We build aluminium die-casting cells and keep them running under fixed-price service contracts, so every repair is at our cost.
We need a six-axis robot arm on its own pedestal, with a gripper and a spray bar, to unload the die and then spray it.

1. It takes castings of up to 7 kg out of the open die by their round biscuit, 70 to 80 mm across. It then sprays water-based release agent and blows the die dry, without a tool change.
2. It carries 30 kg at the tool face, tooling included. The wrist centre reaches 2 m from the vertical axis.
3. The die centre is 1.2 m above the floor. The pedestal may cover 1.1 m square. It is held by M20 floor anchors, and reinforcing bars can force an anchor 20 mm along the nearest edge.
4. It swings through at least 270°. A quarter turn takes at most 1.5 s, stretched out with full load.
5. It returns to a taught point within ±0.5 mm at the gripper.
6. The tool face follows ISO 9409-1-80-6-M8, as our other tools do. We supply 380 V three-phase, and air and release agent at 6 bar.
7. Motors, gears and plugs are protected to IP54 against mist and dripping agent.
8. If power or air fails, neither the arm nor the casting may drop. If one of the three large axes overruns at full speed with full load, nothing structural may break.
9. Our fitters change any motor or cable on site with hand tools and a 1 t crane, without soldering or crimping.
10. We take 100 a year. The aim is 20,000 US dollars each with pedestal and tool, without the control cabinet.

## Design

**What the reach costs at the shoulder**

The hard case is 30 kg held straight out at 2 m. I split the reach into a 226 mm shoulder offset, a 760 mm upper arm and a forearm 1,000 mm long, set 187 mm off the elbow axis. That gives 226 + 760 + √(1000² + 187²) = 2,003 mm. A 480 mm pedestal puts the shoulder 1,100 mm above the floor, so the arm works almost level at the die.

With my mass estimates, the shoulder (J2) must hold (80×0.32 + 31×0.8 + 24×1.5 + 7×1.8 + 30×2.0) × 9.81 = 1,560 N m. I consider a parallel link that keeps the elbow drive down at the shoulder. That drive weighs 22.5 kg, so moving it saves 22.5 × 9.81 × 0.76 = 168 N m. This doesn't pay for two more links and their bearings. A balancer isn't needed either: a 16.7 N m motor through 161:1 at 80% gives 2,150 N m, and the reducer is rated at 3,100.

The other axes follow in the same way:

- **J1** has no weight to lift, only about 320 kg m² to turn, plus about 160 for its rotor and gears. It has 14.3 N m × 159 × 0.8 = 1,800 N m, under the reducer's 1,960. It reaches 102°/s in 0.47 s, so a quarter turn takes 0.88 + 0.47 = 1.35 s, and less with the drive's peak of 4,500 N m.
- **J3** needs about 630 N m and has 860, with a reducer rated at 1,000.
- **J4 and J5** each need about 70 N m with the load 0.22 m from the tilt axis. They have 105 and 130.
- **J6** needs 7 × 9.81 × 0.52 = 36 N m for a casting out at the gripper, and about 11 more for the tool's own imbalance. It has 50.

J1 to J3 get bought cycloidal reducers, which take shock and carry the arm on their own bearings. The wrist gets strain-wave units, which are lighter. J4's output bearing is rated for 2,450 N m of tilt, against an estimated 1,450 at an emergency stop.

**Iron near the floor, aluminium far out**

At 100 a year, sand casting suits the large hollow pieces. Weldments would need many fitted plates and stress relief, and permanent moulds would be spread over too few parts for the price aim. Base, turret and upper arm are ductile iron. The arm casting, about 49 kg with its centre 0.32 m from J2, costs only 154 N m there, and iron is more than twice as stiff as aluminium. From the elbow outward every kilogram costs more, so the elbow, forearm, wrist body and tilting housing are A356 in T6. The forearm is a 90 mm tube with a 7 mm wall. At 1,450 N m it sees 41 MPa.

The pedestal is welded from S235: a 15 mm floor plate, four 90 mm square tubes and a top plate that is skimmed after welding. A taller cast base would save the welding but need a much larger pattern, and it would close off the underside, which I want for access.

The J5 and J6 motors could sit behind the elbow and drive through nested shafts. I put them in the wrist root instead, each with a toothed belt. Their 3.8 kg costs under 60 N m at J2, and the forearm stays free for cables. J5 runs in its reducer's bearing and in a ball bearing 103 mm away. The worst case, an estimated 142 N m with 760 N, puts 1.8 kN on that ball bearing, which is rated at 16 kN static.

The price aim also settles the gears. The two spur pairs, on J1 and J4, stay as quenched, without flank grinding. J1's 0.22 mm of backlash sits ahead of a 35:1 stage, so at 2.23 m it amounts to 0.22 / 109 / 35 × 2,230 = 0.13 mm. The ±0.5 mm must also cover the reducers' lost motion, which has still to be added up.

**Cables through the turning joints**

A loop outside J1 would hang in the spray and sweep 300°. I use a hollow reducer with a steel tube through it. The cable is rated for ±360° a metre, so ±150° needs at least 417 mm of free length on the axis. One grip hangs on two pillars under the base's deck and the other sits in a cap on the turret. Between them are 428 mm, which makes ±350° a metre. The leads bend back up to their sockets below the lower grip, so the hatch cover under the base is dished by 70 mm.

The trunk then loops round the shoulder, runs inside the upper arm and winds round the elbow to a bracket behind it. Two leads pass through J4 with 581 mm free between their grips, or 310° a metre. Every lead is a finished part, and the grips are split.

**Catching an overrun**

At full speed J1 holds ½ × 320 × 1.78² = 507 J, not counting its motor's rotor. One polyurethane buffer, 45 by 55 mm, serves all six stops of J1 to J3, so there is one spare to stock. I estimate 55 kN when it is squeezed to half its height. On J1 that is 10.6 kN m at a radius of 192 mm. Two 16 mm pins carry the stop dog with about 40 kN each, or 200 MPa in shear. In the pedestal, each leg takes 10.6 / (4 × 0.389) = 6.8 kN sideways, which bends it to about 57 MPa. The rotor turns 159 times as fast as the arm, so the buffers of J1 to J3 and all that carries them must be worked out again with the rotors counted, and also the push of the motors until their drives cut out. Longer buffers would take travel: J1 can spare 15° at each end, but J2 and J3 only 5° when stretched out, which leaves 226 + 760 × cos 5° + 1,017 = 2,000 mm of reach.

**The tool**

A bought three-jaw gripper sits at one end of a crosswise tool and a bar with six air-atomising nozzles at the other, so turning the wrist changes the job. The hardened pads close from 84 to 68 mm. Three jaws at 500 N and a friction of 0.5 hold 750 N. A double check valve in the tool block locks the jaws' air. Locked air leaks away in time, so the gripper also has a closing spring of 150 N a jaw. Without air this holds 3 × 150 × 0.5 = 225 N, and a casting of 7 kg weighs 69 N. A brake stop asks 380 N, so the arm must halt while the locked air still holds. The pressure switch for that isn't in the model yet. I allow 30 mm of length and 0.6 kg for the spring. The block that carries the gripper is 30 mm thicker for it, which adds 0.4 kg but sets the gripper back, so the jaws come no nearer to the folded arm. J6's 50 N m leave only 3 to spare. The buyer must still say where the castings' centres lie: beyond 0.56 m from its axis, J6 needs a larger drive.

**Assembly and service**

The J1 reducer, turret and base are joined first and craned onto the pedestal by three M16 eyebolts. Motor, J2 reducer and upper arm follow. Elbow and wrist are built on the bench. The harness follows, and its lower grip is closed through the hatch. Each motor comes off by itself, and the wrist's motors lie behind two covers with ten screws each. Before the J2 motor comes off, the upper arm must be slung from the crane, because the brake leaves with the motor. For J3 the forearm must be slung as well. For J4 to J6 the tool must be propped, or it can swing.

**Checked against the brief**

1. *Casting and biscuit:* met for the biscuit, 68 to 84 mm. 7 kg stays open until the castings' centres are known. Spray pattern and drying are to be tested.
2. *Payload and reach:* met, 30 kg close to the J6 axis and 2,003 mm.
3. *Place:* met. The floor plate is 950 mm square, and its slots let an M20 anchor move 23 mm each way.
4. *Swing:* met, 300° and 1.35 s by calculation.
5. *Return to a point:* to be tested.
6. *Interfaces:* met at the tool face (six M8 on 80 mm, 50 mm pilot, 8 mm pin) and for 6 bar, with fittings for 10. The cabinet must take the 380 V.
7. *IP54:* to be tested. The turret's deck and the upper arm aren't sealed; they hold only sheathed cable, and they drain.
8. *Failures:* every motor has a brake, and J2's holds 30 × 161 = 4,830 N m against 1,560. J3's holds 1,690 against 630, and J4's to J6's 153, 202 and 94 against 70, 70 and 47. Holding the arm is met. Holding a casting without air needs the pressure switch and is then to be tested; by calculation the spring holds 225 N against 69 at rest. Catching an overrun isn't met until the buffers are worked out again, and is then to be tested.
9. *Service:* to be tested. Leads come finished, but the J1 and J2 motors' plugs are 44 mm wide, so those leads must be drawn down through the 47 mm passage in J1 from above. I plan with 500 kg in all, though the piece-by-piece sum is nearer 570. Both suit the crane.
10. *Cost:* not costed. Quotes must be summed against the 20,000 dollars. Sand castings, unground gears and the shared buffer serve it.

Some weak spots stay open. The trunk's loop at the elbow tightens to a radius of about 100 mm at one end of J3's travel, under four cable diameters, so I expect it to wear first. Before release it needs a wider loop or thinner cables, to suit the maker's bending radius. With the arm folded, the long tool can hit the turret if J6 turns far, so the controller must unfold the arm first. The J5 motor can move back only 1.3 mm to tension its belt; if the belt's tolerance needs more, the pocket must be lengthened. The reducers' flange sizes must be checked against the suppliers' drawings before patterns are cut.

The buffers in the model that follows were chosen without the rotors and the motors' push. Please don't release it for building until they are put right.

design.py (build123d, millimetres) builds the pieces and their assembly, and ends with product, the parts list, where each made piece names the folder of its shop programs. Its other words: bodies: what moves as one, the first standing still; joins: how the copies of a body hold; joints: a tree, each at 0 in the pose drawn; couples: gears, screws, belts and cables; cables: drawn only; order: each copy with the way it comes from, and how far; show: about six seconds of the product at work; stands: false if it is held, hung or bolted down; mounted: what a wall, door or bench holds; yearly: how many are made in a year; spec: the ratings, loads, sizes and flows of such a product; drives: what moves each axis; tools: tool points with their payload. Part 1 of 5:

FILE: design.py
"""Six-axis die-casting robot, 30 kg and 2 m, on its pedestal, with a gripper and a spray bar."""
import math
from functools import cache
from typing import NamedTuple

from build123d import *


# ---------------------------------------------------------------- axes and pose
PEDESTAL_H = 480
TURRET_Z = 310                      # the turret's underside, over the foot
J2_X, J2_Z = 226, 310               # the shoulder, from the turret's underside
ARM_L, ARM_Y = 760, -53             # J2 to J3; the upper arm's inner face
ELBOW_OFFSET, FOREARM_Y = 187, 25   # J3 to J4; the forearm's plane
FOREARM_L, FLANGE_L = 1000, 175     # J3 to J5; J5 to the tool face
ARM_LEAN, FOREARM_DIP, WRIST_ROLL, WRIST_TILT, TOOL_TURN = 36, 43.5, -1, 58.5, -4

# ---------------------------------------------------------------- shop standards
STOCK, DRAFT, LEAD = 3, 1.5, 0.5    # machining stock, draft, lead-in chamfer
BREAK = 0.3                         # cut edges that a hand meets are broken so far, on the machine or by tumbling
PLAY, PRESS = 0.03, 0.01            # off each spigot (h7); on each bearing journal (k5) and seat (N7), at the least
MILLED = 0.05                       # on seats too wide for the boring head: the middle of H9, so none comes out tight
ALLOY_PRESS, SLIDE = 0.035, 0.02    # a bearing seat in aluminium (mid P7) stays tight to 70 C; the play of a ring that is pushed in blind
GASKET_T, GASKET_FIT = 1.5, 1.3     # rubber sheet, 50 Shore A: as cut, and under its screws
SEAL_LEAD = (1.5, 4)                # rise and length of the taper before a seal track
PITCH = {3: 0.5, 4: 0.7, 5: 0.8, 6: 1, 8: 1.25, 10: 1.5, 12: 1.75, 16: 2}
TAP_DRILL = {3: 2.5, 4: 3.3, 5: 4.2, 6: 5, 8: 6.8, 10: 8.5, 12: 10.2, 16: 14}
CLEAR = {3: 3.4, 4: 4.5, 5: 5.5, 6: 6.6, 8: 9, 10: 11, 12: 13.5, 16: 17.5}
HEAD = {3: (5.5, 2.5), 4: (7, 3), 5: (8.5, 4), 6: (10, 5), 8: (13, 6), 10: (16, 8), 12: (18, 10), 16: (24, 14)}  # ISO 4762: head, key
SINK = {3: 6.5, 4: 8, 5: 10, 6: 11, 8: 15, 10: 18, 12: 20, 16: 26}
DRILL_POINT = 140
WAYS = {"+X": (1, 0, 0), "-X": (-1, 0, 0), "+Y": (0, 1, 0), "-Y": (0, -1, 0), "+Z": (0, 0, 1), "-Z": (0, 0, -1)}


def side(way, x=0, y=0, z=0):
    """The plane through a point that looks along an axis."""
    return Plane((x, y, z), x_dir=WAYS["+Y" if "X" in way else "+X"], z_dir=WAYS[way])


def polar(r, angle):
    return r * math.cos(math.radians(angle)), r * math.sin(math.radians(angle))


def circle_of(count, d, first=0):
    return [polar(d / 2, first + 360 * k / count) for k in range(count)]


def groups_of(count, d, step, middles):
    return [polar(d / 2, m + step * (k - (count - 1) / 2)) for m in middles for k in range(count)]


def swung(points, angle):
    """The same corners, turned about the origin."""
    return [(*tuple(Vector(x, y).rotate(Axis.Z, angle))[:2], *radius) for x, y, *radius in points]


def corners(w, h, x=0, y=0):
    return [(x + i * w / 2, y + j * h / 2) for i in (-1, 1) for j in (-1, 1)]


def outline(points, plane=Plane.XY):
    """A sketch through (x, y) corners; a third number rounds that corner."""
    with BuildSketch(plane) as sketch:
        Polygon(*[p[:2] for p in points], align=None)
        for x, y, r in (p for p in points if len(p) == 3):
            fillet(sketch.vertices().sort_by_distance((x, y, 0))[0], r)
    face = sketch.sketch.face()
    return face if face.normal_at().dot(plane.z_dir) > 0 else -face


def oblong(w, h, r=0, plane=Plane.XY):
    """A rectangle with round corners: a slot or a circle where they meet."""
    with BuildSketch(plane) as sketch:
        if w == h == 2 * r:
            Circle(r)
        elif min(w, h) == 2 * r:
            SlotOverall(max(w, h), 2 * r, rotation=0 if w > h else 90)
        elif r:
            RectangleRounded(w, h, r)
        else:
            Rectangle(w, h)
    return sketch.sketch.face()


def turned(points, plane=Plane.XY, mode=Mode.ADD):
    """Revolves (radius, height) corners about the plane's normal."""
    revolve(outline(points, Plane(plane.origin, x_dir=plane.x_dir, z_dir=-plane.y_dir)), Axis(plane.origin, plane.z_dir), mode=mode)


def cylinder(d, z0, z1):
    return [(0, z0), (d / 2, z0), (d / 2, z1), (0, z1)]


def ring(inner, outer, z0, z1, plane=Plane.XY, mode=Mode.ADD):
    turned([(inner / 2, z0), (outer / 2, z0), (outer / 2, z1), (inner / 2, z1)], plane, mode)


def block(w, h, z0, z1, r=0, plane=Plane.XY, mode=Mode.ADD):
    extrude(oblong(w, h, r, plane.offset(z0)), z1 - z0, mode=mode)


def drafted(face, up, down=0, angle=DRAFT):
    """A body that narrows both ways from its sketch, which lies on the parting."""
    with BuildPart() as part:
        for half, height in ((face, up), (-face, down)):
            if height:
                extrude(half, height, taper=angle)
    return part.part


def lying(points, plane, pull, ends=None):
    """A turned body whose axis lies in the parting: its ends fall away from the parting by a degree."""
    r, (z0, z1) = max(p[0] for p in points) + 1, ends or (points[0][1] + 0.2, points[-1][1] - 0.2)
    with BuildPart() as body:
        turned(points, plane)
        add(drafted(oblong(z1 - z0, 3 * r, 0, Plane(plane.offset((z0 + z1) / 2).origin, plane.z_dir, WAYS[pull])), r, r, 1), mode=Mode.INTERSECT)
    return body.part


def blend(radius):
    """Fillets the seam that the last feature made."""
    fillet(edges(Select.NEW), radius)


# ---------------------------------------------------------------- machined features
class Facing(NamedTuple):
    """A flat at the plane, w by h with corners r. Inside `inner` there is no metal, or a spigot stands."""
    plane: Plane
    w: float
    h: float
    r: float
    inner: float = 0
    height: float = 8
    spigot: bool = False

    def cut(self):
        with BuildPart() as tool:
            block(self.w, self.h, 0, self.height, self.r, self.plane)
            if self.spigot:
                ring(0, self.inner, 0, self.height, self.plane, Mode.SUBTRACT)
        return [tool.part]


class Bore(NamedTuple):
    """A round seat under the plane. `cored` is the hole that was there, `floor` the hole in its floor."""
    plane: Plane
    d: float
    depth: float
    cored: float = 0
    floor: float = 0
    lead: float = LEAD
    above: float = 0.01

    def cut(self):
        r = self.d / 2
        mouth = [(r, -self.lead), (r + self.lead, 0), (r + self.lead, self.above)] if self.lead else [(r, self.above)]
        with BuildPart() as tool:
            turned([(0, -self.depth), (r, -self.depth), *mouth, (0, self.above)], self.plane)
        return [tool.part]


class Backface(NamedTuple):
    """A seat that looks away from the spindle, between two diameters; the cutter comes past the rim, or through the bore."""
    plane: Plane
    inner: float
    outer: float
    through_bore: bool = False
    width: float = 8

    def cut(self):
        with BuildPart() as tool:
            ring(0 if self.through_bore else self.inner, self.outer, -self.width, 0, self.plane)
        return [tool.part]


class Holes(NamedTuple):
    """Like holes under the plane: "drilled", "tapped" (d is the thread, fine its pitch if not coarse) or "reamed"; sink is a counterbore's diameter and depth."""
    plane: Plane
    points: list
    d: float
    depth: float
    kind: str = "drilled"
    through: bool = True
    sink: tuple = (0, 0)
    above: float = 0.01
    fine: float = 0

    @property
    def pitch(self):
        return self.fine or PITCH.get(self.d, 0)

    @property
    def drilled_depth(self):
        return self.depth + (0 if self.through else 2 * self.pitch if self.kind == "tapped" else 1 if self.kind == "reamed" else 0)

    @property
    def drill_d(self):
        return self.d - self.fine if self.fine else TAP_DRILL[self.d] if self.kind == "tapped" else self.d - 0.2 if self.kind == "reamed" else self.d

    def seats(self):
        return [self.plane.location * Pos(x, y, -self.sink[1]) for x, y in self.points]

    def cut(self):
        r, core, deep = self.d / 2, self.drill_d / 2, self.drilled_depth
        foot = [(0, -deep), (r, -deep)]
        if not self.through:
            step = [(core, -self.depth), (r, -self.depth)] if core < r else []
            foot = [(0, -deep - core / math.tan(math.radians(DRILL_POINT / 2))), (core, -deep), *step]
        wide, sunk = self.sink
        mouth = [(r, -sunk), (wide / 2, -sunk), (wide / 2, self.above)] if wide else [(r, self.above)]
        with BuildPart() as tool:
            turned([*foot, *mouth, (0, self.above)])
        return [self.plane.location * Pos(x, y) * tool.part for x, y in self.points]

    def threads(self):
        at = self.plane.from_local_coords
        return [{"male": False, "d": self.d, "pitch": self.pitch, "from": list(at((x, y, -self.sink[1]))), "to": list(at((x, y, -self.depth)))}
                for x, y in self.points if self.kind == "tapped"]


class Serration(NamedTuple):
    """Crossed V-grooves of 90 degrees under the plane, over w by h."""
    plane: Plane
    w: float
    h: float
    pitch: float
    depth: float

    def grooves(self):
        """The two ends of each."""
        rows = lambda width: [k * self.pitch - width / 2 for k in range(round(width / self.pitch) + 1)]
        a, b = self.w / 2 + self.depth, self.h / 2 + self.depth
        return [((x, -b), (x, b)) for x in rows(self.w)] + [((-a, y), (a, y)) for y in rows(self.h)]

    def cut(self):
        tools = []
        for start, end in self.grooves():
            way = self.plane.from_local_coords(end) - (at := self.plane.from_local_coords(start))
            with BuildPart() as tool:
                section = Plane(at, x_dir=self.plane.z_dir, z_dir=way)
                extrude(outline([(-self.depth, 0), (1, -self.depth - 1), (1, self.depth + 1)], section), way.length)
            tools.append(tool.part)
        return tools


def tapped(plane, points, m, depth, through=False, **more):
    return Holes(plane, points, m, depth, "tapped", through, **more)


def clearance(plane, points, m, depth, sunk=None, **more):
    return Holes(plane, points, CLEAR[m], depth, sink=(0, 0) if sunk is None else (SINK[m], sunk), **more)


def zero_holes(plane, points=((0, 0),)):
    """A gauge is doweled into two of these on one link; its plunger enters a third on the next link when their axis stands at its zero."""
    return Holes(plane, list(points), 4, 5, "reamed", False, above=1)


def zero_bore(plane, depth, through):
    """A setting pin of 8 mm slides through one link into the next when their axis stands at its zero."""
    return Holes(plane, [(0, 0)], 8, depth, "reamed", through, above=1)


def machine(features):
    for feature in features:
        add(feature.cut(), mode=Mode.SUBTRACT)


# ---------------------------------------------------------------- bought drives
class Motor(NamedTuple):
    """AC servo motor: flange face on z = 0, body above, shaft below."""
    frame: float
    length: float
    spigot: float
    circle: float
    m: int
    flange: float
    shaft: float
    shaft_l: float
    key: float
    cap: tuple
    kg: float

    @property
    def points(self):
        return circle_of(4, self.circle, 45)

    @property
    def waist(self):
        """The body's width between the reliefs for its screws."""
        return 2 * self.points[0][0] - HEAD[self.m][0] - 3

    @property
    def holes(self):
        return clearance(side("+Z", z=self.flange), self.points, self.m, self.flange)


class Reducer(NamedTuple):
    """Output face on z = 0, body below. The case flange lies between `front` and `back`."""
    flange: float
    front: float
    back: float
    circle: float
    count: int
    m: int
    nose: float
    spigot: float
    length: float
    output: float
    plate: float
    bore: float
    race: float
    kg: float
    size: int = 0
    main_bearing: tuple = ()

    @property
    def cup(self):
        """A strain wave gear's size is its pitch circle in tenths of an inch."""
        return round(2.54 * self.size, 1)

    @property
    def bearing(self):
        return self.main_bearing or (self.output - 2 * self.race, self.output + 1, 1.3 * self.race)

    @property
    def points(self):
        return circle_of(self.count, self.circle, 180 / self.count)

    @property
    def holes(self):
        return clearance(side("+Z", z=-self.front), self.points, self.m, self.back - self.front)

    @property
    def seated(self):
        return self.length - self.back


J1_MOTOR = Motor(180, 134, 114.3, 200, 12, 18, 35, 55, 10, (78, 40), 17)
J2_MOTOR = Motor(180, 160, 114.3, 200, 12, 18, 35, 55, 10, (78, 32), 21)
J3_MOTOR = Motor(130, 165, 110, 145, 8, 12, 22, 50, 6, (70, 30), 9.5)
J4_MOTOR = Motor(60, 155, 50, 70, 5, 8, 14, 30, 5, (0, 0), 2.1)
J5_MOTOR = J4_MOTOR
J6_MOTOR = Motor(60, 130, 50, 70, 5, 8, 14, 30, 5, (0, 0), 1.7)
# Each reducer has the flange, bolt circle, spigot and mass of the catalogue size that names it
J1_REDUCER = Reducer(345, 7, 71, 316, 8, 12, 0, 280, 102, 220, 34, 60.1, 14, 55.6)
J2_REDUCER = Reducer(325, 68, 92, 304.5, 16, 12, 262, 284, 125, 245, 32, 60, 14, 44.3)
J3_REDUCER = Reducer(208, 40, 58, 190, 16, 8, 162, 174, 86, 140, 22, 40, 10, 13)
J4_REDUCER = Reducer(160, 14, 40, 146, 16, 6, 0, 126, 70, 112, 20, 38, 11, 5.9, 40, (90, 130, 16))  # RB 9016: 2,450 N m of tilt, against 1,450 at a brake stop
J5_REDUCER = Reducer(146, 10, 22, 134, 12, 5, 112, 116, 56, 98, 28, 50.02, 8, 3.2, 32)
J6_REDUCER = Reducer(124, 28, 38, 114, 16, 4, 104, 90, 70, 80, 16, 0, 8, 2.6, 25)
ARM_GROUPS = (60, 180, 300)
J1_OUTPUT = circle_of(9, 160)
J2_SMALL, J2_LARGE = groups_of(6, 210, 13, ARM_GROUPS), groups_of(2, 160, 20, ARM_GROUPS)
J3_OUTPUT = groups_of(5, 120, 15, ARM_GROUPS) + groups_of(2, 92, 36, ARM_GROUPS)
J4_OUTPUT, J5_OUTPUT, J6_OUTPUT = circle_of(12, 92, 15), circle_of(8, 70, 22.5), circle_of(6, 64, 15)

# ---------------------------------------------------------------- hard stops
# One polyurethane buffer serves J1 to J3. At full speed with 30 kg it takes 500 J on J1 and 570 J on J2 in half its height, with about 55 kN, and 160 J on J3 with 25 kN. The rotors and the motors' push aren't counted in this, so the buffers and all that carries them must be worked out again
BUFFER_D, BUFFER_H, BUFFER_END, BUFFER_STUD = 45, 55, 3, 12                              # between steel ends, on an M10 stud
OVERRUN = 2                                                                              # each stop lies just past the controller's range
DOG_IN, DOG_OUT, DOG_W, DOG_H, DOG_KEY = 27, 18, 60, 57, 8                               # the dog of J2 and J3, from its screw; its foot lies in a slot
DOG_FACE, DOG_TILT = BUFFER_D / 2, 15                                                    # its two faces lean so that a buffer follows the joint's circle
DOG_AXIS = DOG_H - BUFFER_D / 2


def buffer_thread(plane):
    return tapped(plane, [(0, 0)], 10, BUFFER_STUD + 2.5)


def dog_slot(seat):
    """It keys a dog, whose +x points away from its joint."""
    return Facing(seat.shift_origin(seat.origin + seat.x_dir * (DOG_OUT - DOG_IN) / 2), DOG_IN + DOG_OUT + 8, DOG_W + MILLED, 4, 0, DOG_KEY + 1)


def beside_dog(r):
    """The far end of a buffer whose other end lies on a dog at radius r, in a frame turned DOG_TILT from the dog."""
    x, y = polar(r, DOG_TILT)
    return x, DOG_FACE + BUFFER_H - y


# ---------------------------------------------------------------- base
FOOT_D, FOOT_T, CONE_D, DECK_D, DECK_Z, DECK_UNDER, BASE_WALL = 570, 24, 512, 252, 243, 214, 8
SCALLOP_R, SCALLOP_AT, FOOT_CIRCLE = 85, 258, 524
BOX_X, BOX_W, BOX_H, BOX_WINDOW, WINDOW_R, BOX_MID = -254, 180, 203, (146, 120), 16, 119
J1_SEAT = TURRET_Z - J1_REDUCER.back
J1_TUBE_D, J1_TUBE_CIRCLE = 60, 70
HOLDER_POINTS, HOLDER_STUD = circle_of(2, 110, 90), 12                                   # two pillars beside the J1 tube carry the harness holder
FOOT_POINTS = groups_of(2, FOOT_CIRCLE, 15, (45, 135, 225, 315))
FOOT_PINS, DOWEL_D, DOWEL_L = circle_of(2, 540, 90), 12, 20
BOX_POINTS = corners(136, 136)
FOOT_ROOM, J1_SPAN = 484, 150                                                            # the foot's inside
J1_DOG, J1_NOSE = (286, 96, 25), (44, 214)                                               # the stop dog under the ring: inside, length, thickness; its nose's width and reach
J1_PIN_D, J1_PIN_L, J1_PINS = 16, 100, groups_of(2, J1_REDUCER.circle, 26, [90])         # they shear for the dog, and back up the case's screws
J1_DOG_POINTS = groups_of(2, J1_REDUCER.circle, 9, [90])
J1_BUFFER_R, J1_BUFFER_Z, LUG_ANGLE = 192, 229, 180 - J1_SPAN - OVERRUN                  # the two buffers stand on a lug on the far side
PIER_W, PIER_R, PIER_TOP, PIER_WALL = 84, 230, 203, 9                                    # the hollow pier under that lug
LUG_SETBACK = J1_NOSE[0] / 2 + BUFFER_H
J1_BUFFER_SEATS = [Plane(Rot(0, 0, -s * LUG_ANGLE) * Pos(-s * LUG_SETBACK, J1_BUFFER_R, J1_BUFFER_Z) * Rot(0, -s * DRAFT, 0) * side(way).location) for s, way in ((1, "+X"), (-1, "-X"))]
BASE_ZERO = zero_bore(side("+Z", 0, J1_BUFFER_R, DECK_Z + STOCK), 12, False)
DRAIN_R, DRAIN_X, DRAIN_Z, DRAIN_D = 60, -141, 226, TAP_DRILL[10]                        # J1's spent grease leaves through the carrier and the deck, over the box
J1_DRAIN_PORT = tapped(side("-X", DRAIN_X + 0.5, 0, DRAIN_Z), [(0, 0)], 10, 13, True, above=1)
J1_DRAIN = [Holes(side("+Z", -DRAIN_R, 0, J1_SEAT), [(0, 0)], DRAIN_D, J1_SEAT - DRAIN_Z, through=False), Holes(J1_DRAIN_PORT.plane, [(0, 0)], DRAIN_D, 7 - DRAIN_X - DRAIN_R, through=False)]
FOOT_HOLES = Holes(side("+Z", z=FOOT_T), FOOT_POINTS, CLEAR[16], FOOT_T, sink=(32, 3), above=2)
J1_OUTPUT_HOLES = clearance(side("-Z", z=DECK_UNDER), J1_OUTPUT, 16, J1_SEAT - DECK_UNDER)
BASE_CUTS = [
    Facing(side("-Z"), FOOT_D + 20, FOOT_D + 20, FOOT_D / 2 + 10, FOOT_ROOM - 6, STOCK + 1),
    Bore(side("-Z", z=DECK_UNDER - STOCK), 192, STOCK, 52, 52, 0, 1),
    Holes(side("-Z"), FOOT_PINS, DOWEL_D, 14, "reamed", False),
    J1_OUTPUT_HOLES,
    tapped(side("-Z", z=DECK_UNDER), circle_of(4, J1_TUBE_CIRCLE, 45), 4, 10),
    tapped(side("-Z", z=DECK_UNDER), HOLDER_POINTS, 8, HOLDER_STUD + 2),
    Bore(side("-Z", z=DECK_UNDER), J1_TUBE_D, 2, 52, J1_TUBE_D, 1),                      # leads the tube's O-ring in
    Facing(side("+Z", z=DECK_Z), DECK_D + 16, DECK_D + 16, DECK_D / 2 + 8, 52, STOCK + 1),
    Bore(side("+Z", z=DECK_Z), J1_REDUCER.output + MILLED, DECK_Z - J1_SEAT, 52, 52),
    Bore(side("+Z", z=J1_SEAT), J1_TUBE_D, J1_SEAT - DECK_UNDER + 1, 52, J1_TUBE_D),
    FOOT_HOLES,
    Facing(side("-X", BOX_X, 0, BOX_MID + 10), BOX_W + 20, 176, 0, 0, 10),
    tapped(side("-X", BOX_X, 0, BOX_MID), BOX_POINTS, 6, 18, True), BASE_ZERO, *map(buffer_thread, J1_BUFFER_SEATS), *J1_DRAIN, J1_DRAIN_PORT]


@cache
def base_body():
    with BuildPart() as cone:
        turned([(0, FOOT_T - 10), (CONE_D / 2 + 6, FOOT_T - 10), (DECK_D / 2 - 2, DECK_Z + STOCK), (0, DECK_Z + STOCK)])
        for at in circle_of(4, 2 * SCALLOP_AT, 45):
            turned([(0, 0), (SCALLOP_R - 1, 0), (SCALLOP_R + 10, DECK_Z), (0, DECK_Z)], side("+Z", *at), Mode.SUBTRACT)
        fillet(cone.edges().filter_by(GeomType.BSPLINE), 6)
        turned([(0, -STOCK), (FOOT_D / 2, -STOCK), (FOOT_D / 2 - 1, FOOT_T, 4), (0, FOOT_T)])
        blend(5)
    with BuildPart() as box:
        add(drafted(oblong(200, BOX_W + 6, 14, side("+Z", BOX_X - 9 + 100, 0, -STOCK)), BOX_H + STOCK, angle=1))
        fillet(box.edges().group_by(Axis.Z)[-1], 10)
        add(drafted(oblong(84, 90, 10, side("+Z", BOX_X + 52, 0, BOX_H - 2)), 7, angle=5))
        turned([(0, BOX_H), (29, BOX_H), (28, BOX_H + 16, 5), (0, BOX_H + 16)], side("+Z", BOX_X + 44))
        add(drafted(oblong(30, 28, 4, side("+Z", DRAIN_X + 15, 0, BOX_H + 2)), DRAIN_Z + 14 - BOX_H - 2))
    with BuildPart() as lug:
        add(drafted(oblong(PIER_W + 6, 120, 12, side("+Z", 0, PIER_R + 3 - 60, 50)), PIER_TOP - 50, angle=1))
        fillet(lug.edges().group_by(Axis.Z)[-1], 3)
        root = LUG_SETBACK - (J1_BUFFER_Z - PIER_TOP + 4) * math.tan(math.radians(DRAFT))
        half = swung([(-root, J1_BUFFER_R - 26), (-root, J1_BUFFER_R + 25)], -LUG_ANGLE)
        add(drafted(outline(half + [(-x, y) for x, y in reversed(half)], Plane.XY.offset(PIER_TOP - 4)), DECK_Z + STOCK - PIER_TOP + 4))
    return cone.part + box.part + lug.part


@cache
def base_core():
    with BuildPart() as core:
        room = FOOT_ROOM / 2
        turned([(0, -50), (room - 3, -50), (room, -STOCK), (room - 1, 33, 20), (DECK_D / 2 + 9, DECK_UNDER - STOCK, 12), (26, DECK_UNDER - STOCK), (26, DECK_Z + 12), (24, DECK_Z + 40), (0, DECK_Z + 40)])
        for at in circle_of(4, 2 * SCALLOP_AT, 45):
            turned([(0, -60), (SCALLOP_R + BASE_WALL + 2, -60), (SCALLOP_R + BASE_WALL - 1, -STOCK), (SCALLOP_R + BASE_WALL + 10, DECK_Z), (0, DECK_Z)], side("+Z", *at), Mode.SUBTRACT)
        turned([(0, -50), (room - 3, -50), (room, -STOCK), (room - 1, 4, 4), (0, 4)])
        add(drafted(oblong(PIER_W + 6 - 2 * PIER_WALL, 120, 8, side("+Z", 0, PIER_R + 3 - PIER_WALL - 60, 50)), PIER_TOP - 18 - 50, angle=1))
        block(PIER_W + 20, 60, PIER_TOP - 18, DECK_UNDER, 8, side("+Z", 0, 138), Mode.SUBTRACT)
        block(BOX_W - 24, BOX_H - 12 - FOOT_T, -140, -18, 10, side("-X", BOX_X, 0, (BOX_H - 12 + FOOT_T) / 2))
        block(*BOX_WINDOW, -20, 10, WINDOW_R, side("-X", BOX_X, 0, BOX_MID))
    return core.part


def make_base():
    with BuildPart() as base:
        add(base_body())
        add(base_core(), mode=Mode.SUBTRACT)
        machine(BASE_CUTS)
    return base.part


# ---------------------------------------------------------------- turret
HUB_D, HUB_H, DRUM_D, DRUM_W = J1_REDUCER.flange, 104, J2_REDUCER.flange + 18, 76
J1_MODULE, J1_PINION_Z, J1_WHEEL_Z = 2, 24, 109
J1_MOTOR_X, J1_MOTOR_Z, SEAT_W, SEAT_CORNERS = -J1_MODULE * (J1_PINION_Z + J1_WHEEL_Z) / 2, 163, 184, 232
MOTOR_SEAT = [(-227, J1_MOTOR_Z + 6), (-43, J1_MOTOR_Z + 6), (-43, 90), (-125, 20), (-165, 20), (-227, 92, 30)]
J2_FACE_Y = ARM_Y - 5
J2_SEAT_Y, J2_MOTOR_Y = J2_FACE_Y + J2_REDUCER.back, 115
J1_BEARING, J1_SEAL, J1_BEARING_Z = (70, 90, 10), (60, 80, 8), 76
J1_SEAL_Z = J1_BEARING_Z + J1_BEARING[2]
J1_SEAL_FLOOR = J1_SEAL_Z + J1_SEAL[2] + 2
PAD_Y, PAD_Z, PAD_POINTS, PAD_PLUG = -174, 60, corners(150, 46), (0, 21)
CHEEK_HOLE, CHEEK_HOLE_D = (-3, 209), 48
SCUPPER_X, SCUPPER_W, SCUPPER_H = 80, 24, 18                                             # drains the deck through the far cheek
CAP_Z, CAP_D, CAP_H, CAP_POINTS = 109, 78, 23, circle_of(4, J1_TUBE_CIRCLE)              # the harness cap over the J1 tube
CAP_SEAT, CAP_THREADS = Backface(side("-Z", z=CAP_Z), J1_TUBE_D + 2, CAP_D + 2, True, 6), tapped(side("+Z", z=CAP_Z), CAP_POINTS, 4, 8.5)
J1_PIN_HOLES = Holes(side("-Z"), J1_PINS, J1_PIN_D + 0.5, 13, through=False)
J2_ZERO_R, J2_ZERO_ANGLE, CROWN_W, CROWN_TOP = 184, 120, 40, J2_Z + 194                  # a boss on the drum takes the setting pin and an eyebolt
J2_ZERO_X, J2_ZERO_Z = polar(J2_ZERO_R, J2_ZERO_ANGLE)
TURRET_ZEROS = [zero_bore(side("+Z", 0, J1_BUFFER_R, 57), 34, True), zero_bore(side("+Y", J2_X + J2_ZERO_X, CROWN_W, J2_Z + J2_ZERO_Z), CROWN_W, True)]
LIFT_POINTS, LIFT_Z, LIFT_EAR, CROWN_X = corners(0, 304, -112)[:2], 99, 38, 168          # three eyebolts M16 (700 kg each) carry the robot round its centre of mass
LIFT_THREADS = [tapped(side("+Z", z=LIFT_Z), LIFT_POINTS, 16, 32, True, above=1), tapped(side("+Z", CROWN_X, CROWN_W / 2, CROWN_TOP), [(0, 0)], 16, 30, above=1)]
DECK_PLUGS = tapped(side("+Z", z=HUB_H + 5), corners(0, 136, -20)[:2], 10, 14, True, above=2)  # vents
DRUM_PLUGS = tapped(side("+Y", J2_X, J2_MOTOR_Y + STOCK, J2_Z), circle_of(4, 210), 10, 48, True)  # grease inlets
NEAR_CHEEK = {96: [(-122, -96), (-62, -146), (18, -158), (98, -122), (158, -22)], 128: [(-158, -102), (-70, -128), (8, -120), (84, -76), (160, -8)],
              180: [(-166, -106), (-72, -120), (0, -102), (56, -50), (118, 4)], 300: [(-166, -104), (-75, -116), (-18, -100), (28, -54), (78, 10)]}
FAR_CHEEK = {96: [(-122, 96), (-62, 146), (18, 158), (98, 122), (150, 50)], 128: [(-158, 102), (-70, 128), (8, 126), (84, 98), (165, 52)],
             180: [(-166, 106), (-72, 120), (0, 112), (70, 86), (160, 52)], 400: [(-166, 104), (-75, 116), (-10, 106), (60, 78), (150, 52)]}
NEAR_CREST = [(-152, 100), (-152, 160, 30), (-42, 246, 120), (10, 270, 120), (80, 282), (190, 282), (190, 100)]
FAR_CREST = [(-152, 100), (-152, 160, 30), (10, 272, 200), (100, 385), (190, 385), (190, 100)]
CHANNEL = {90: [(-70, -91), (8, -116), (84, -78), (140, 6), (142, 36), (84, 90), (8, 116), (-70, 91)],
           135: [(-70, -91), (4, -104), (72, -66), (128, 8), (130, 42), (78, 84), (6, 108), (-70, 91)],
           190: [(-72, -104), (-6, -88), (44, -40), (88, 14), (90, 50), (60, 74), (-2, 97), (-72, 104)],
           300: [(-75, -102), (-26, -87), (16, -44), (54, 12), (56, 52), (40, 72), (-14, 93), (-75, 102)],
           420: [(-75, -100), (-26, -85), (14, -42), (52, 12), (54, 52), (40, 70), (-14, 92), (-75, 100)]}
NECK = [(100, 20), (118, 20), (326, 184), (J2_X, J2_Z), (76, J2_Z), (70, 240), (70, 80)]
TURRET_CUTS = [
    Facing(side("-Z"), HUB_D + 16, HUB_D + 16, HUB_D / 2 + 8, 260),
    Bore(side("-Z"), J1_REDUCER.spigot + MILLED, J1_REDUCER.seated + 2, 272, 272, 1),
    Bore(side("-Z", z=J1_BEARING_Z), J1_BEARING[1] + SLIDE, J1_BEARING[2], J1_BEARING[1] - 2 * STOCK, J1_SEAL[1] - 2 * STOCK, above=2),
    Bore(side("-Z", z=J1_SEAL_Z), J1_SEAL[1], J1_SEAL_FLOOR - J1_SEAL_Z, J1_SEAL[1] - 2 * STOCK, 52),
    Bore(side("-Z", z=J1_SEAL_FLOOR), J1_TUBE_D + 2, 18, 52, J1_TUBE_D + 2, 0),
    tapped(side("-Z"), J1_REDUCER.points, 12, 24),
    Facing(side("+Z", J1_MOTOR_X - 3, 0, J1_MOTOR_Z), 196, 186, 10, 0, 9),
    Bore(side("+Z", J1_MOTOR_X, 0, J1_MOTOR_Z), J1_MOTOR.spigot + MILLED, 8, 106, 106),
    tapped(side("+Z", J1_MOTOR_X, 0, J1_MOTOR_Z), J1_MOTOR.points, 12, 21),
    DECK_PLUGS,
    Facing(side("-Y", 0, PAD_Y, PAD_Z), 204, 88, 0, 0, 5),
    tapped(side("-Y", 0, PAD_Y, PAD_Z), PAD_POINTS, 8, 14),
    tapped(side("-Y", 0, PAD_Y, PAD_Z), [PAD_PLUG], 10, 16, True),
    Bore(side("-Y", J2_X, 0, J2_Z), J2_REDUCER.flange + 2, J2_SEAT_Y, 319, 276, 0, 1),
    Bore(side("-Y", J2_X, J2_SEAT_Y, J2_Z), J2_REDUCER.spigot + MILLED, J2_REDUCER.seated + 2, 276, 266, 1),
    tapped(side("-Y", J2_X, J2_SEAT_Y, J2_Z), J2_REDUCER.points, 12, 24),
    Facing(side("+Y", J2_X, J2_MOTOR_Y, J2_Z), 186, 186, 10, 72, 5),
    Bore(side("+Y", J2_X, J2_MOTOR_Y, J2_Z), J2_MOTOR.spigot + MILLED, 8, 106, 106),
    tapped(side("+Y", J2_X, J2_MOTOR_Y, J2_Z), J2_MOTOR.points, 12, 21),
    DRUM_PLUGS, CAP_SEAT, CAP_THREADS, J1_PIN_HOLES, *TURRET_ZEROS, *LIFT_THREADS]


def cheek(sections, crest, way):
    """One of the two walls that taper from the deck up to the shoulder drum."""
    with BuildPart() as wall:
        for z, points in sections.items():
            with BuildSketch(Plane.XY.offset(z)):
                with BuildLine():
                    Spline(*points)
                    Polyline(points[-1], (points[-1][0], -30 * way), (points[0][0], -30 * way), points[0])
                make_face()
        loft()
        face = outline(crest, side("-Y"))
        add(drafted(face if way < 0 else -face, 170), mode=Mode.INTERSECT)
        flank = wall.faces().sort_by(Axis.Y)[0 if way < 0 else -1]
        fillet([e for e in flank.edges() if (e @ 0.5).Z > HUB_H + 1 and abs((e @ 0.5).Y) > 1], 8)
    return wall.part


@cache
def turret_channel():
    with BuildPart() as channel:
        for z, points in CHANNEL.items():
            with BuildSketch(Plane.XY.offset(z)):
                with BuildLine():
                    Spline((-175, -90), *points, (-175, 90))
                    Line((-175, 90), (-175, -90))
                make_face()
        loft()
        add(drafted(oblong(CHEEK_HOLE_D + 4, CHEEK_HOLE_D + 4, CHEEK_HOLE_D / 2 + 2, side("-Y", CHEEK_HOLE[0], 0, CHEEK_HOLE[1])), 130, 130, 1))
        add(drafted(oblong(SCUPPER_W, 2 * SCUPPER_H, 8, side("+Y", SCUPPER_X, 60, HUB_H + 4)), 80, angle=1))
    return channel.part


@cache
def turret_body():
    with BuildPart() as turret:
        add(lying([(0, -7), (HUB_D / 2, -7), (HUB_D / 2, HUB_H, 8), (0, HUB_H + 8)], Plane.XY, "+Y", (-6, 2 * HUB_H)))
        with BuildPart():
            add(drafted(outline(MOTOR_SEAT, side("-Y")), SEAT_W / 2, SEAT_W / 2))
            ring(0, SEAT_CORNERS, 0, 200, side("+Z", J1_MOTOR_X), Mode.INTERSECT)
        add(drafted(oblong(184, 78, 10, side("-Y", 0, -100, PAD_Z)), -100 - PAD_Y + STOCK))
        add(drafted(oblong(184, 78, 10, side("+Y", 0, 100, PAD_Z)), -100 - PAD_Y + 1))  # the vice grips it and the bracket's pad
        add(drafted(oblong(26, 34, 6, side("+Y", 0, 150, 40)), J1_BUFFER_R + 11 - 150, angle=0.5))
        for (x, y), way in zip(LIFT_POINTS, ("-Y", "+Y")):
            add(drafted(oblong(LIFT_EAR + 12, 32, 5, side(way, x + 5, math.copysign(100, y), LIFT_Z - 15)), abs(y) + LIFT_EAR / 2 - 100, angle=1))
        crown = [(J2_X + J2_ZERO_X - 14, J2_Z + 120), (CROWN_X + 30, J2_Z + 150), (CROWN_X + 20, CROWN_TOP + 0.3, 4), (CROWN_X - 22, CROWN_TOP + 0.3, 6), (J2_X + J2_ZERO_X - 14, J2_Z + J2_ZERO_Z + 4, 12)]
        add(drafted(-outline(crown, side("-Y")), CROWN_W, angle=1))
        turned([(0, 0), (DRUM_D / 2, 0), (DRUM_D / 2 - 2, DRUM_W, 8), (124, 92, 10), (116, J2_MOTOR_Y + STOCK), (0, J2_MOTOR_Y + STOCK)], side("+Y", J2_X, 0, J2_Z))
        with BuildPart() as neck:
            add(drafted(-outline(NECK, side("-Y")), 54))
            fillet(neck.edges().group_by(Axis.Y)[-1], 12)
            add(turret_channel(), mode=Mode.SUBTRACT)
        add(cheek(NEAR_CHEEK, NEAR_CREST, -1) - turret_channel())
        add(cheek(FAR_CHEEK, FAR_CREST, 1) - turret_channel())
    return turret.part


@cache
def turret_cores():
    bearing, seal = J1_BEARING[1] / 2 - STOCK, J1_SEAL[1] / 2 - STOCK
    steps = [(bearing, J1_BEARING_Z), (bearing, J1_SEAL_Z - STOCK), (seal, J1_SEAL_Z - STOCK), (seal, J1_SEAL_FLOOR - STOCK), (26, J1_SEAL_FLOOR - STOCK)]
    with BuildPart() as gears:
        add(lying([(0, -50), (136, -50), (136, 37, 6), (162, 44, 8), (162, 93, 10), (60, 96, 6), (56, J1_BEARING_Z, 3), *steps, (26, 125), (0, 125)], Plane.XY, "+Y"))
        turned([(0, 40), (34, 40, 6), (80, 100, 15), (80, 140, 8), (53, 146), (53, 200), (0, 200)], side("+Z", J1_MOTOR_X))
        block(116, 160, 100, 130, 24, side("+Z", J1_MOTOR_X - 22))
    with BuildPart() as shoulder:
        turned([(0, -50), (165, -50), (167, 0), (159.5, 0), (159.5, J2_SEAT_Y - STOCK), (138, J2_SEAT_Y - STOCK), (138, 65), (133, 71), (112, 79, 20), (88, 86, 10), (74, 100, 6), (53, 102), (53, 130), (51, 160), (0, 160)], side("+Y", J2_X, 0, J2_Z))
    return gears.part, shoulder.part


def make_turret():
    with BuildPart() as turret:
        add(turret_body())
        add(turret_cores(), mode=Mode.SUBTRACT)
        machine(TURRET_CUTS)
    return turret.part


# ---------------------------------------------------------------- upper arm
SHOULDER_R, ELBOW_R, WAIST_R, ARM_PARTING = 132, 82, 3750, 46
ARM_CROWN = [(-145, 60), (-10, 97), (130, 126), (300, 136), (500, 132), (680, 120), (770, 103), (855, 80)]
SHOULDER_SEAT, SHOULDER_FLOOR, SHOULDER_POCKET = ARM_Y - J2_FACE_Y, 35, 116
ELBOW_UNDER, ELBOW_SEAT, ELBOW_FLOOR, ELBOW_POCKET = 31, 35, 59, 68
ARM_ROOM = [(90, 56, 46, 104), (175, 95, 17, 119), (300, 84, 28, 127), (450, 74, 38, 124), (600, 70, 40, 118), (660, 66, 42, 112), (720, 38, 66, 102)]  # x, half width, floor, roof
CLAMP_PADS = [(178, 134), (666, 126)]                                                    # x, z
CLAMP_PITCH, MARK_X, MARK_Y, MARK_Z, MARK_PITCH = 24, 725, ELBOW_R + 1, 70, 44
J2_DOG_R, J2_DOG_ANGLE, J3_DOG_R, RIB_W, RIB_H = 160, -30, 136, 36, 28                   # the dogs on the inner face; a rib crosses the arm behind J3's
DOG_SEATS = [Plane(Rot(0, 0, J2_DOG_ANGLE) * side("-Z", J2_DOG_R, 0, DOG_KEY).location), Plane((ARM_L - J3_DOG_R, 0, ELBOW_UNDER), x_dir=(-1, 0, 0), z_dir=(0, 0, -1))]
DOG_SLOTS = [dog_slot(seat) for seat in DOG_SEATS]
DOG_THREADS = [tapped(DOG_SEATS[0], [(0, 0)], 16, RIB_H), tapped(DOG_SEATS[1], [(0, 0)], 16, RIB_H, True)]
ARM_LIFT_X, ARM_LIFT_Y, ARM_LIFT_Z, ARM_LIFT_L = 320, 98, 64, 22                         # an eyebolt M12 over the arm's centre of mass
ARM_LIFT = tapped(side("+Y", ARM_LIFT_X, ARM_LIFT_Y - 0.3, ARM_LIFT_Z), [(0, 0)], 12, ARM_LIFT_L, True, above=1)
JACK_HOLE = tapped(side("+Z", ARM_L + 54, 0, ELBOW_FLOOR), [(0, 0)], 8, ELBOW_FLOOR - ELBOW_SEAT, True)  # for pressing the elbow off; a short screw closes it
ARM_ZEROS = [zero_bore(side("-Z", *polar(J2_ZERO_R, J2_ZERO_ANGLE - 90), 1), 12, False), zero_holes(side("+Y", MARK_X, MARK_Y, MARK_Z - 18), circle_of(2, 58))]
J2_SMALL_HOLES = clearance(side("+Z", z=SHOULDER_FLOOR), J2_SMALL, 10, SHOULDER_FLOOR - SHOULDER_SEAT, 3)
J2_LARGE_HOLES = clearance(side("+Z", z=SHOULDER_FLOOR), J2_LARGE, 16, SHOULDER_FLOOR - SHOULDER_SEAT, 6)
J3_OUTPUT_HOLES = clearance(side("+Z", ARM_L, 0, ELBOW_FLOOR), J3_OUTPUT, 8, ELBOW_FLOOR - ELBOW_SEAT)
DRAINS = Holes(side("-Z", z=-1), [(x, y) for x, _ in CLAMP_PADS for y in (-CLAMP_PITCH / 2, CLAMP_PITCH / 2)], TAP_DRILL[5], 52)
ARM_EARTH_HOLE = tapped(side("+Z", 84, 0, SHOULDER_FLOOR), [(0, 0)], 6, 13)
SHOULDER_PORT = tapped(side("+Z", z=SHOULDER_FLOOR), [(0, 0)], 10, SHOULDER_FLOOR - SHOULDER_SEAT, True)  # J2's grease outlet, beyond its gears
ARM_CUTS = [
    Bore(side("-Z"), J2_REDUCER.output + MILLED, SHOULDER_SEAT, above=2),
    Bore(side("-Z", ARM_L, 0, ELBOW_UNDER), J3_REDUCER.output + MILLED, ELBOW_SEAT - ELBOW_UNDER, above=2),
    Facing(side("+Z", z=SHOULDER_FLOOR), 2 * SHOULDER_POCKET, 2 * SHOULDER_POCKET, SHOULDER_POCKET, 0, STOCK + 2),
    Facing(side("+Z", ARM_L, 0, ELBOW_FLOOR), 2 * ELBOW_POCKET, 2 * ELBOW_POCKET, ELBOW_POCKET, 0, STOCK + 2),
    J2_SMALL_HOLES, J2_LARGE_HOLES, J3_OUTPUT_HOLES,
    *[Facing(side("+Z", x, 0, z), 44, 60, 10, 0, 5) for x, z in CLAMP_PADS],
    *[tapped(side("+Z", x, 0, z), circle_of(2, CLAMP_PITCH, 90), 5, 18, True) for x, z in CLAMP_PADS],
    Facing(side("+Y", MARK_X, MARK_Y, MARK_Z), 100, 56, 0, 0, 5),
    tapped(side("+Y", MARK_X, MARK_Y, MARK_Z), circle_of(2, MARK_PITCH), 5, 8), DRAINS, ARM_EARTH_HOLE,
    JACK_HOLE, *ARM_ZEROS, *DOG_SLOTS, *DOG_THREADS, ARM_LIFT, SHOULDER_PORT]


@cache
def arm_body():
    reach = WAIST_R + SHOULDER_R, WAIST_R + ELBOW_R
    x = (reach[0] ** 2 - reach[1] ** 2 + ARM_L ** 2) / (2 * ARM_L)
    waist = Vector(x, math.sqrt(reach[0] ** 2 - x ** 2))
    low, high = waist * (SHOULDER_R / reach[0]), Vector(ARM_L, 0) + (waist - Vector(ARM_L, 0)) * (ELBOW_R / reach[1])
    with BuildSketch(Plane.XY.offset(ARM_PARTING)) as plan:
        with BuildLine():
            ThreePointArc(low, (-SHOULDER_R, 0), (low.X, -low.Y))
            RadiusArc((low.X, -low.Y), (high.X, -high.Y), WAIST_R)
            ThreePointArc((high.X, -high.Y), (ARM_L + ELBOW_R, 0), high)
            RadiusArc(high, low, WAIST_R)
        make_face()
    with BuildSketch(Plane.XZ.offset(-150)) as profile:
        with BuildLine():
            Spline(*ARM_CROWN)
            Polyline(ARM_CROWN[0], (ARM_CROWN[0][0], 0), (125, 0))
            Spline((125, 0), (290, 19), (540, ELBOW_UNDER), tangents=[(1, 0), (1, 0)])
            Polyline((540, ELBOW_UNDER), (ARM_CROWN[-1][0], ELBOW_UNDER), ARM_CROWN[-1])
        make_face()
    with BuildPart() as arm:
        add(drafted(plan.sketch.face(), 100, 55, 1))
        extrude(profile.sketch, 300, dir=(0, -1, 0), mode=Mode.INTERSECT)
        fillet(arm.faces().filter_by(lambda f: f.normal_at().Z > 0.9).edges(), 9)
        under = arm.faces().filter_by(lambda f: f.normal_at().Z < -0.9).edges()
        fillet([e for e in under if abs((e @ 0.5).X - (e @ 0).X) > 1], 7)
        for x, z in CLAMP_PADS:
            add(drafted(oblong(34, 48, 5, side("+Z", x, 0, z - 12)), 12 + STOCK, angle=3))
        add(drafted(oblong(DOG_IN + DOG_OUT, DOG_W + 28, 6, DOG_SLOTS[1].plane.offset(-2)), DOG_KEY + 2, angle=3))
        add(drafted(oblong(34, 14, 0, side("+Z", ARM_LIFT_X, ARM_LIFT_Y - 7, ARM_PARTING)), 2 * (ARM_LIFT_Z - ARM_PARTING), angle=1))
        add(drafted(oblong(72, 14, 0, side("+Z", MARK_X, MARK_Y - 4, ARM_PARTING)), 38, angle=1))
    return arm.part


@cache
def arm_core():
    with BuildPart() as core:
        for x, half, floor, roof in ARM_ROOM:
            with BuildSketch(Plane.YZ.offset(x)):
                with Locations((0, (floor + roof) / 2)):
                    RectangleRounded(2 * half, roof - floor, 12)
        loft()
        ring(0, 2 * ELBOW_POCKET + 8, 0, ELBOW_FLOOR + STOCK, side("+Z", ARM_L), Mode.SUBTRACT)
        block(RIB_W, 2 * ELBOW_R, -RIB_H, 0, 0, DOG_SEATS[1], Mode.SUBTRACT)
        block(RIB_W, RIB_W + 20, -RIB_H - 12, 0, RIB_W / 2, DOG_SEATS[0].shift_origin(DOG_SEATS[0].origin + DOG_SEATS[0].y_dir * 10), Mode.SUBTRACT)
        turned([(0, -ARM_LIFT_L), (13, -ARM_LIFT_L, 3), (18, 0), (0, 0)], ARM_LIFT.plane, Mode.SUBTRACT)
        with BuildPart() as recess:
            with BuildSketch(Plane.XY.offset(SHOULDER_FLOOR + STOCK)):
                Ellipse(SHOULDER_POCKET + 1.5, SHOULDER_POCKET + 1)
            with BuildSketch(Plane.XY.offset(170)):
                with Locations((25, 0)):
                    Ellipse(SHOULDER_POCKET + 29, SHOULDER_POCKET + 3)
            loft()
            fillet(recess.edges().sort_by(Axis.Z)[0], 4)
        turned([(0, ELBOW_FLOOR + STOCK), (ELBOW_POCKET + 0.5, ELBOW_FLOOR + STOCK, 3), (ELBOW_POCKET + 2.5, 170), (0, 170)], side("+Z", ARM_L))
    return core.part


def make_upper_arm():
    with BuildPart() as arm:
        add(arm_body())
        add(arm_core(), mode=Mode.SUBTRACT)
        machine(ARM_CUTS)
    return arm.part


# ---------------------------------------------------------------- elbow housing (origin on J4, over J3)
BARREL_D, BARREL_BACK, BARREL_FRONT, J3_DRUM_D = 160, -30, 110, 210
J3_FACE_Y = ARM_Y - ELBOW_SEAT - FOREARM_Y
J3_SEAT_Y, J3_MOTOR_Y = J3_FACE_Y + J3_REDUCER.back, 30
J4_MODULE, J4_PINION_Z, J4_WHEEL_Z = 1.5, 30, 46
J4_MOTOR_X, J4_MOTOR_Z, BULKHEAD_X = 20, -J4_MODULE * (J4_PINION_Z + J4_WHEEL_Z) / 2, 34
J4_TUBE_D, J4_SEAL = 35, (35, 47, 7)
BARREL_PADS, BARREL_PAD_Z, BARREL_PLUGS = (-5, 84), 87, (6, 74)

LID_POINTS = [polar(74, a) for a in (30, -30, -90, -150, -210)]
INLET_X, INLET_Y, INLET_PLATE, INLET_WINDOW = -7, 84, (38, 100, 3), (24, 68)             # three sockets part the trunk from the elbow's and the wrist's leads
INLET_SEAT, INLET_POINTS, INLET_SOCKETS = side("+Y", INLET_X, INLET_Y), circle_of(2, 86, 90), [(0, 22 * k) for k in (-1, 0, 1)]
J3_SPAN, J3_FOLD = 160, 2
J3_FOLDED = ARM_LEAN + FOREARM_DIP - 90 + J3_FOLD
J3_BUFFER_Y = ARM_Y - FOREARM_Y - ELBOW_UNDER + DOG_AXIS
J3_LUG_TIP, J3_LUG_ROOT = 16, 52                                                         # the two lugs that J3's buffers meet
J3_PLUGS = tapped(side("+Y", 0, J3_MOTOR_Y, -ELBOW_OFFSET), circle_of(2, 152), 10, 27, True)  # grease inlet and outlet
ELBOW_CLAMP_SEAT = Plane(side("+Y", 68, 44, -93).location * Rot(0, 0, 10))
# J4's grease goes in at the front of the gear room and out behind the gears, on the far side; the rear plug on the near side closes a blind thread
J4_PORTS = [tapped(side(way, x, y), [(0, 0)], 10, 25, True, sink=(18, 1.5), above=1) for way, x, y in (("-Y", BARREL_PLUGS[1], -BARREL_D / 2), ("+Y", BULKHEAD_X + 8, BARREL_D / 2))]
SPARE_PORT = tapped(side("-Y", BARREL_PLUGS[0], -BARREL_D / 2), [(0, 0)], 10, 12, sink=(18, 1.5), above=1)
ELBOW_JIG_HOLES = [J3_PLUGS, tapped(ELBOW_CLAMP_SEAT, circle_of(2, CLAMP_PITCH, 90), 5, 13),
                   zero_holes(side("-X", 0.5 - J3_DRUM_D / 2, -25, -ELBOW_OFFSET)), zero_holes(side("+Z", z=BARREL_PAD_Z), [(x, 0) for x in BARREL_PADS])]
ELBOW_CUTS = [
    Facing(side("+X", BARREL_FRONT), 176, 176, 88, 108),
    Bore(side("+X", BARREL_FRONT), J4_REDUCER.spigot + MILLED, J4_REDUCER.seated + 2, 112, 112, 1),
    Bore(side("+X", BULKHEAD_X), J4_SEAL[1], J4_SEAL[2], 28, 28, above=2),
    Bore(side("+X", BULKHEAD_X - J4_SEAL[2]), J4_TUBE_D + 2, 12, 28, J4_TUBE_D + 2, 0),
    tapped(side("+X", BARREL_FRONT), J4_REDUCER.points, 6, 16),
    Facing(side("-X", BARREL_BACK), 176, 176, 88, 128),
    Facing(side("-X", J4_MOTOR_X, 0, J4_MOTOR_Z), 70, 68, 10, 0, J4_MOTOR_X - BARREL_BACK + 38),
    Bore(side("-X", J4_MOTOR_X, 0, J4_MOTOR_Z), J4_MOTOR.spigot, 10, 44, J4_MOTOR.spigot),
    tapped(side("-X", J4_MOTOR_X, 0, J4_MOTOR_Z), J4_MOTOR.points, 5, 10),
    tapped(side("-X", BARREL_BACK), LID_POINTS, 4, 10),
    Facing(side("-Y", 0, J3_SEAT_Y, -ELBOW_OFFSET), 214, 214, 107, 164, STOCK + 1),
    Bore(side("-Y", 0, J3_SEAT_Y, -ELBOW_OFFSET), J3_REDUCER.spigot + MILLED, J3_REDUCER.seated + 2, 166, 166, 1),
    tapped(side("-Y", 0, J3_SEAT_Y, -ELBOW_OFFSET), J3_REDUCER.points, 8, 20),
    *J4_PORTS, SPARE_PORT,
    Facing(side("+Y", 0, J3_MOTOR_Y, -ELBOW_OFFSET), 186, 186, 93, 100, 16),
    Bore(side("+Y", 0, J3_MOTOR_Y, -ELBOW_OFFSET), J3_MOTOR.spigot + MILLED, 8, 102, 102),
    tapped(side("+Y", 0, J3_MOTOR_Y, -ELBOW_OFFSET), J3_MOTOR.points, 8, 17),
    Facing(INLET_SEAT, INLET_PLATE[0] + 12, INLET_PLATE[1] + 12, 10, 0, STOCK + 1),
    Facing(INLET_SEAT.offset(-28), *INLET_WINDOW, 10, 0, 28),
    tapped(INLET_SEAT, INLET_POINTS, 4, 10),
    *[Facing(side("+Z", x, 0, BARREL_PAD_Z), 30, 130, 10, 0, 5) for x in BARREL_PADS],
    tapped(side("+Z", z=BARREL_PAD_Z), [(x, y) for x in BARREL_PADS for y in (-40, 40)], 6, 12), *ELBOW_JIG_HOLES]


def j3_lug(dog_angle, way):
    """Its face lies flat on a buffer when the upper arm stands at that angle."""
    x, y = beside_dog(J3_DOG_R)
    face, tip = y + J3_BUFFER_Y * math.tan(math.radians(DRAFT)), x + BUFFER_D / 2 + 2
    flank = [(70, face), (tip, face, 3), (tip, face + J3_LUG_TIP, 8), (102, face + J3_LUG_TIP + 8, 20), (70, face + J3_LUG_ROOT), (45, face + J3_LUG_ROOT - 10)]
    with BuildPart() as lug:
        add(drafted(outline(swung([(u, way * v, *r) for u, v, *r in flank], dog_angle + way * DOG_TILT), side("-Y", z=-ELBOW_OFFSET)), BUFFER_D / 2 - J3_BUFFER_Y))
        turned([(0, -J3_SEAT_Y + STOCK), (J3_DRUM_D / 2 + 2.5, -J3_SEAT_Y + STOCK), (J3_DRUM_D / 2 + 4, 110), (0, 110)], side("-Y", z=-ELBOW_OFFSET), Mode.SUBTRACT)
    return lug.part


@cache
def elbow_body():
    j3 = side("+Y", 0, 0, -ELBOW_OFFSET)
    with BuildPart() as elbow:
        add(lying(cylinder(BARREL_D, BARREL_BACK - 4, BARREL_FRONT + 4), side("+X"), "+Y"))
        for x in BARREL_PADS:
            with BuildPart() as pad:
                add(drafted(oblong(22, 60, 0, side("-Y", x, 0, BARREL_PAD_Z + 4 - 30)), 52, 52))
                fillet([e for e in pad.edges() if abs((e @ 0.5).Y) > 50 and e.length > 30], 7)
            blend(4)
        with BuildPart() as neck:
            add(drafted(outline([(-25, -20), (102, -20), (102, -82, 20), (56, -132, 12), (-25, -96, 12)], side("-Y")), 48, 44))
            fillet(neck.edges().group_by(Axis.Y)[0] + neck.edges().group_by(Axis.Y)[-1], 8)
        blend(4)
        with BuildPart():
            turned([(0, J3_SEAT_Y - STOCK), (J3_DRUM_D / 2 - 1.5, J3_SEAT_Y - STOCK), (J3_DRUM_D / 2, 0), (J3_DRUM_D / 2 - 0.5, 12, 6), (88, 20, 4), (86, J3_MOTOR_Y + STOCK), (0, J3_MOTOR_Y + STOCK)], j3)
        add(drafted(oblong(INLET_PLATE[0] + 2, INLET_PLATE[1] + 3, 6, side("+Y", INLET_X, 50)), INLET_Y + STOCK - 50))
        add([j3_lug(J3_FOLDED + OVERRUN, 1), j3_lug(J3_FOLDED - J3_SPAN - OVERRUN, -1)])
    return elbow.part


@cache
def elbow_cores():
    with BuildPart() as barrel:
        add(lying([(0, BARREL_BACK - 45), (67, BARREL_BACK - 45), (67, J4_MOTOR_X - 2, 5), (14, J4_MOTOR_X - 2), (14, BULKHEAD_X), (56, BULKHEAD_X, 5),
                   (56, BARREL_FRONT + 45), (0, BARREL_FRONT + 45)], side("+X"), "+Y"))
        block(62, 62, 2, J4_MOTOR_X - BARREL_BACK + 6, 8, side("-X", J4_MOTOR_X, 0, J4_MOTOR_Z + 1))
        turned([(0, -3), (22, -3), (22, 7), (27, 9), (27, 38, 3), (0, 38)], side("+X", J4_MOTOR_X, 0, J4_MOTOR_Z))
        block(30, 22, -21, 0, 5, SPARE_PORT.plane.shift_origin(SPARE_PORT.plane.origin + Vector(4, 0, 0)), Mode.SUBTRACT)
    with BuildPart() as drum:
        turned([(0, -100), (81, -100), (83, J3_SEAT_Y - STOCK), (83, -23, 2), (90, -19, 4), (90, 5, 10), (51, 7, 4), (51, 40), (49, 70), (0, 70)], side("+Y", 0, 0, -ELBOW_OFFSET))
    return barrel.part, drum.part


def make_elbow_housing():
    with BuildPart() as elbow:
        add(elbow_body())
        add(elbow_cores(), mode=Mode.SUBTRACT)
        machine(ELBOW_CUTS)
    return elbow.part


# ---------------------------------------------------------------- forearm (origin as the elbow's)
FOREARM_BACK, BACK_FLANGE_T, FOREARM_FRONT, FRONT_FLANGE_T = 170, 50, 700, 12
TUBE_D, TUBE_WALL, NECK_D, BACK_PILOT, FRONT_PILOT = 90, 7, 146, 120, 100
FOREARM_PADS, FOREARM_PAD_Z = (330, 605), 56
BACK_POINTS, FRONT_POINTS = circle_of(10, 142), circle_of(16, 130, 11.25)
WRIST_PIN = [(65, 0)]                                                                    # clocks the wrist on the forearm
FOREARM_ZERO = zero_holes(side("+Z", FOREARM_BACK + BACK_FLANGE_T / 2, 0, BARREL_D / 2))
LEAD_SEAT_X, LEAD_ROOM, LEAD_PLATE_POINTS = FOREARM_FRONT - 15, 72, circle_of(2, 86)     # a plate in the mouth holds the wrist's two leads and their sockets
LEAD_PLATE_THREADS = tapped(side("+X", LEAD_SEAT_X), LEAD_PLATE_POINTS, 4, 9)
FOREARM_CUTS = [
    Facing(side("-X", FOREARM_BACK), 176, 176, 88, 100),
    Bore(side("-X", FOREARM_BACK), BACK_PILOT + MILLED, 5, 106, 106),
    Backface(side("-X", FOREARM_BACK + BACK_FLANGE_T), 121, 170),
    clearance(side("-X", FOREARM_BACK), BACK_POINTS, 8, BACK_FLANGE_T),
    Facing(side("+X", FOREARM_FRONT), 162, 162, 81, LEAD_ROOM - 4),
    Bore(side("+X", FOREARM_FRONT), FRONT_PILOT + MILLED, FOREARM_FRONT - LEAD_SEAT_X, LEAD_ROOM, LEAD_ROOM),
    Backface(side("+X", FOREARM_FRONT - FRONT_FLANGE_T), 113, 156),
    clearance(side("+X", FOREARM_FRONT), FRONT_POINTS, 6, FRONT_FLANGE_T),
    Holes(side("+X", FOREARM_FRONT), WRIST_PIN, 8, FRONT_FLANGE_T, "reamed"),
    *[Facing(side("+Z", x, 0, FOREARM_PAD_Z), 26, 90, 10, 0, 5) for x in FOREARM_PADS],
    tapped(side("+Z", z=FOREARM_PAD_Z), [(x, y) for x in FOREARM_PADS for y in (-24, 24)], 6, 10), FOREARM_ZERO, LEAD_PLATE_THREADS]


@cache
def forearm_body():
    back, front = FOREARM_BACK + BACK_FLANGE_T, FOREARM_FRONT - FRONT_FLANGE_T
    with BuildPart() as forearm:
        add(lying([(0, FOREARM_BACK - 4), (BARREL_D / 2, FOREARM_BACK - 4), (BARREL_D / 2, back + 1.5), (61, back + 5), (TUBE_D / 2, back + 40, 60), (TUBE_D / 2, front - 26, 50),
                   (57, front - 4.5), (NECK_D / 2, front - 1.5), (NECK_D / 2, FOREARM_FRONT + 4), (0, FOREARM_FRONT + 4)], side("+X"), "+Z"))
        for x in FOREARM_PADS:
            add(drafted(oblong(20, 71, 6, side("+Z", x, 0, 14)), FOREARM_PAD_Z + 2.5 - 14, angle=3))
            blend(4)
    return forearm.part


@cache
def forearm_core():
    room = TUBE_D / 2 - TUBE_WALL
    with BuildPart() as core:
        add(lying([(0, FOREARM_BACK - 60), (53, FOREARM_BACK - 60), (53, FOREARM_BACK + BACK_FLANGE_T - 2, 30), (room, FOREARM_BACK + BACK_FLANGE_T + 38, 60),
                   (room, FOREARM_FRONT - 46, 20), (LEAD_ROOM / 2, FOREARM_FRONT - 34, 20), (LEAD_ROOM / 2, FOREARM_FRONT + 60), (0, FOREARM_FRONT + 60)], side("+X"), "+Z"))
    return core.part


def make_forearm():
    with BuildPart() as forearm:
        add(forearm_body())
        add(forearm_core(), mode=Mode.SUBTRACT)
        machine(FOREARM_CUTS)
    return forearm.part


# ---------------------------------------------------------------- wrist body and covers (origin on J5)
OVAL_R, OVAL_SPAN, BELT_ROOM_R, NECK_X = 79, 190, 68, FOREARM_FRONT - FOREARM_L
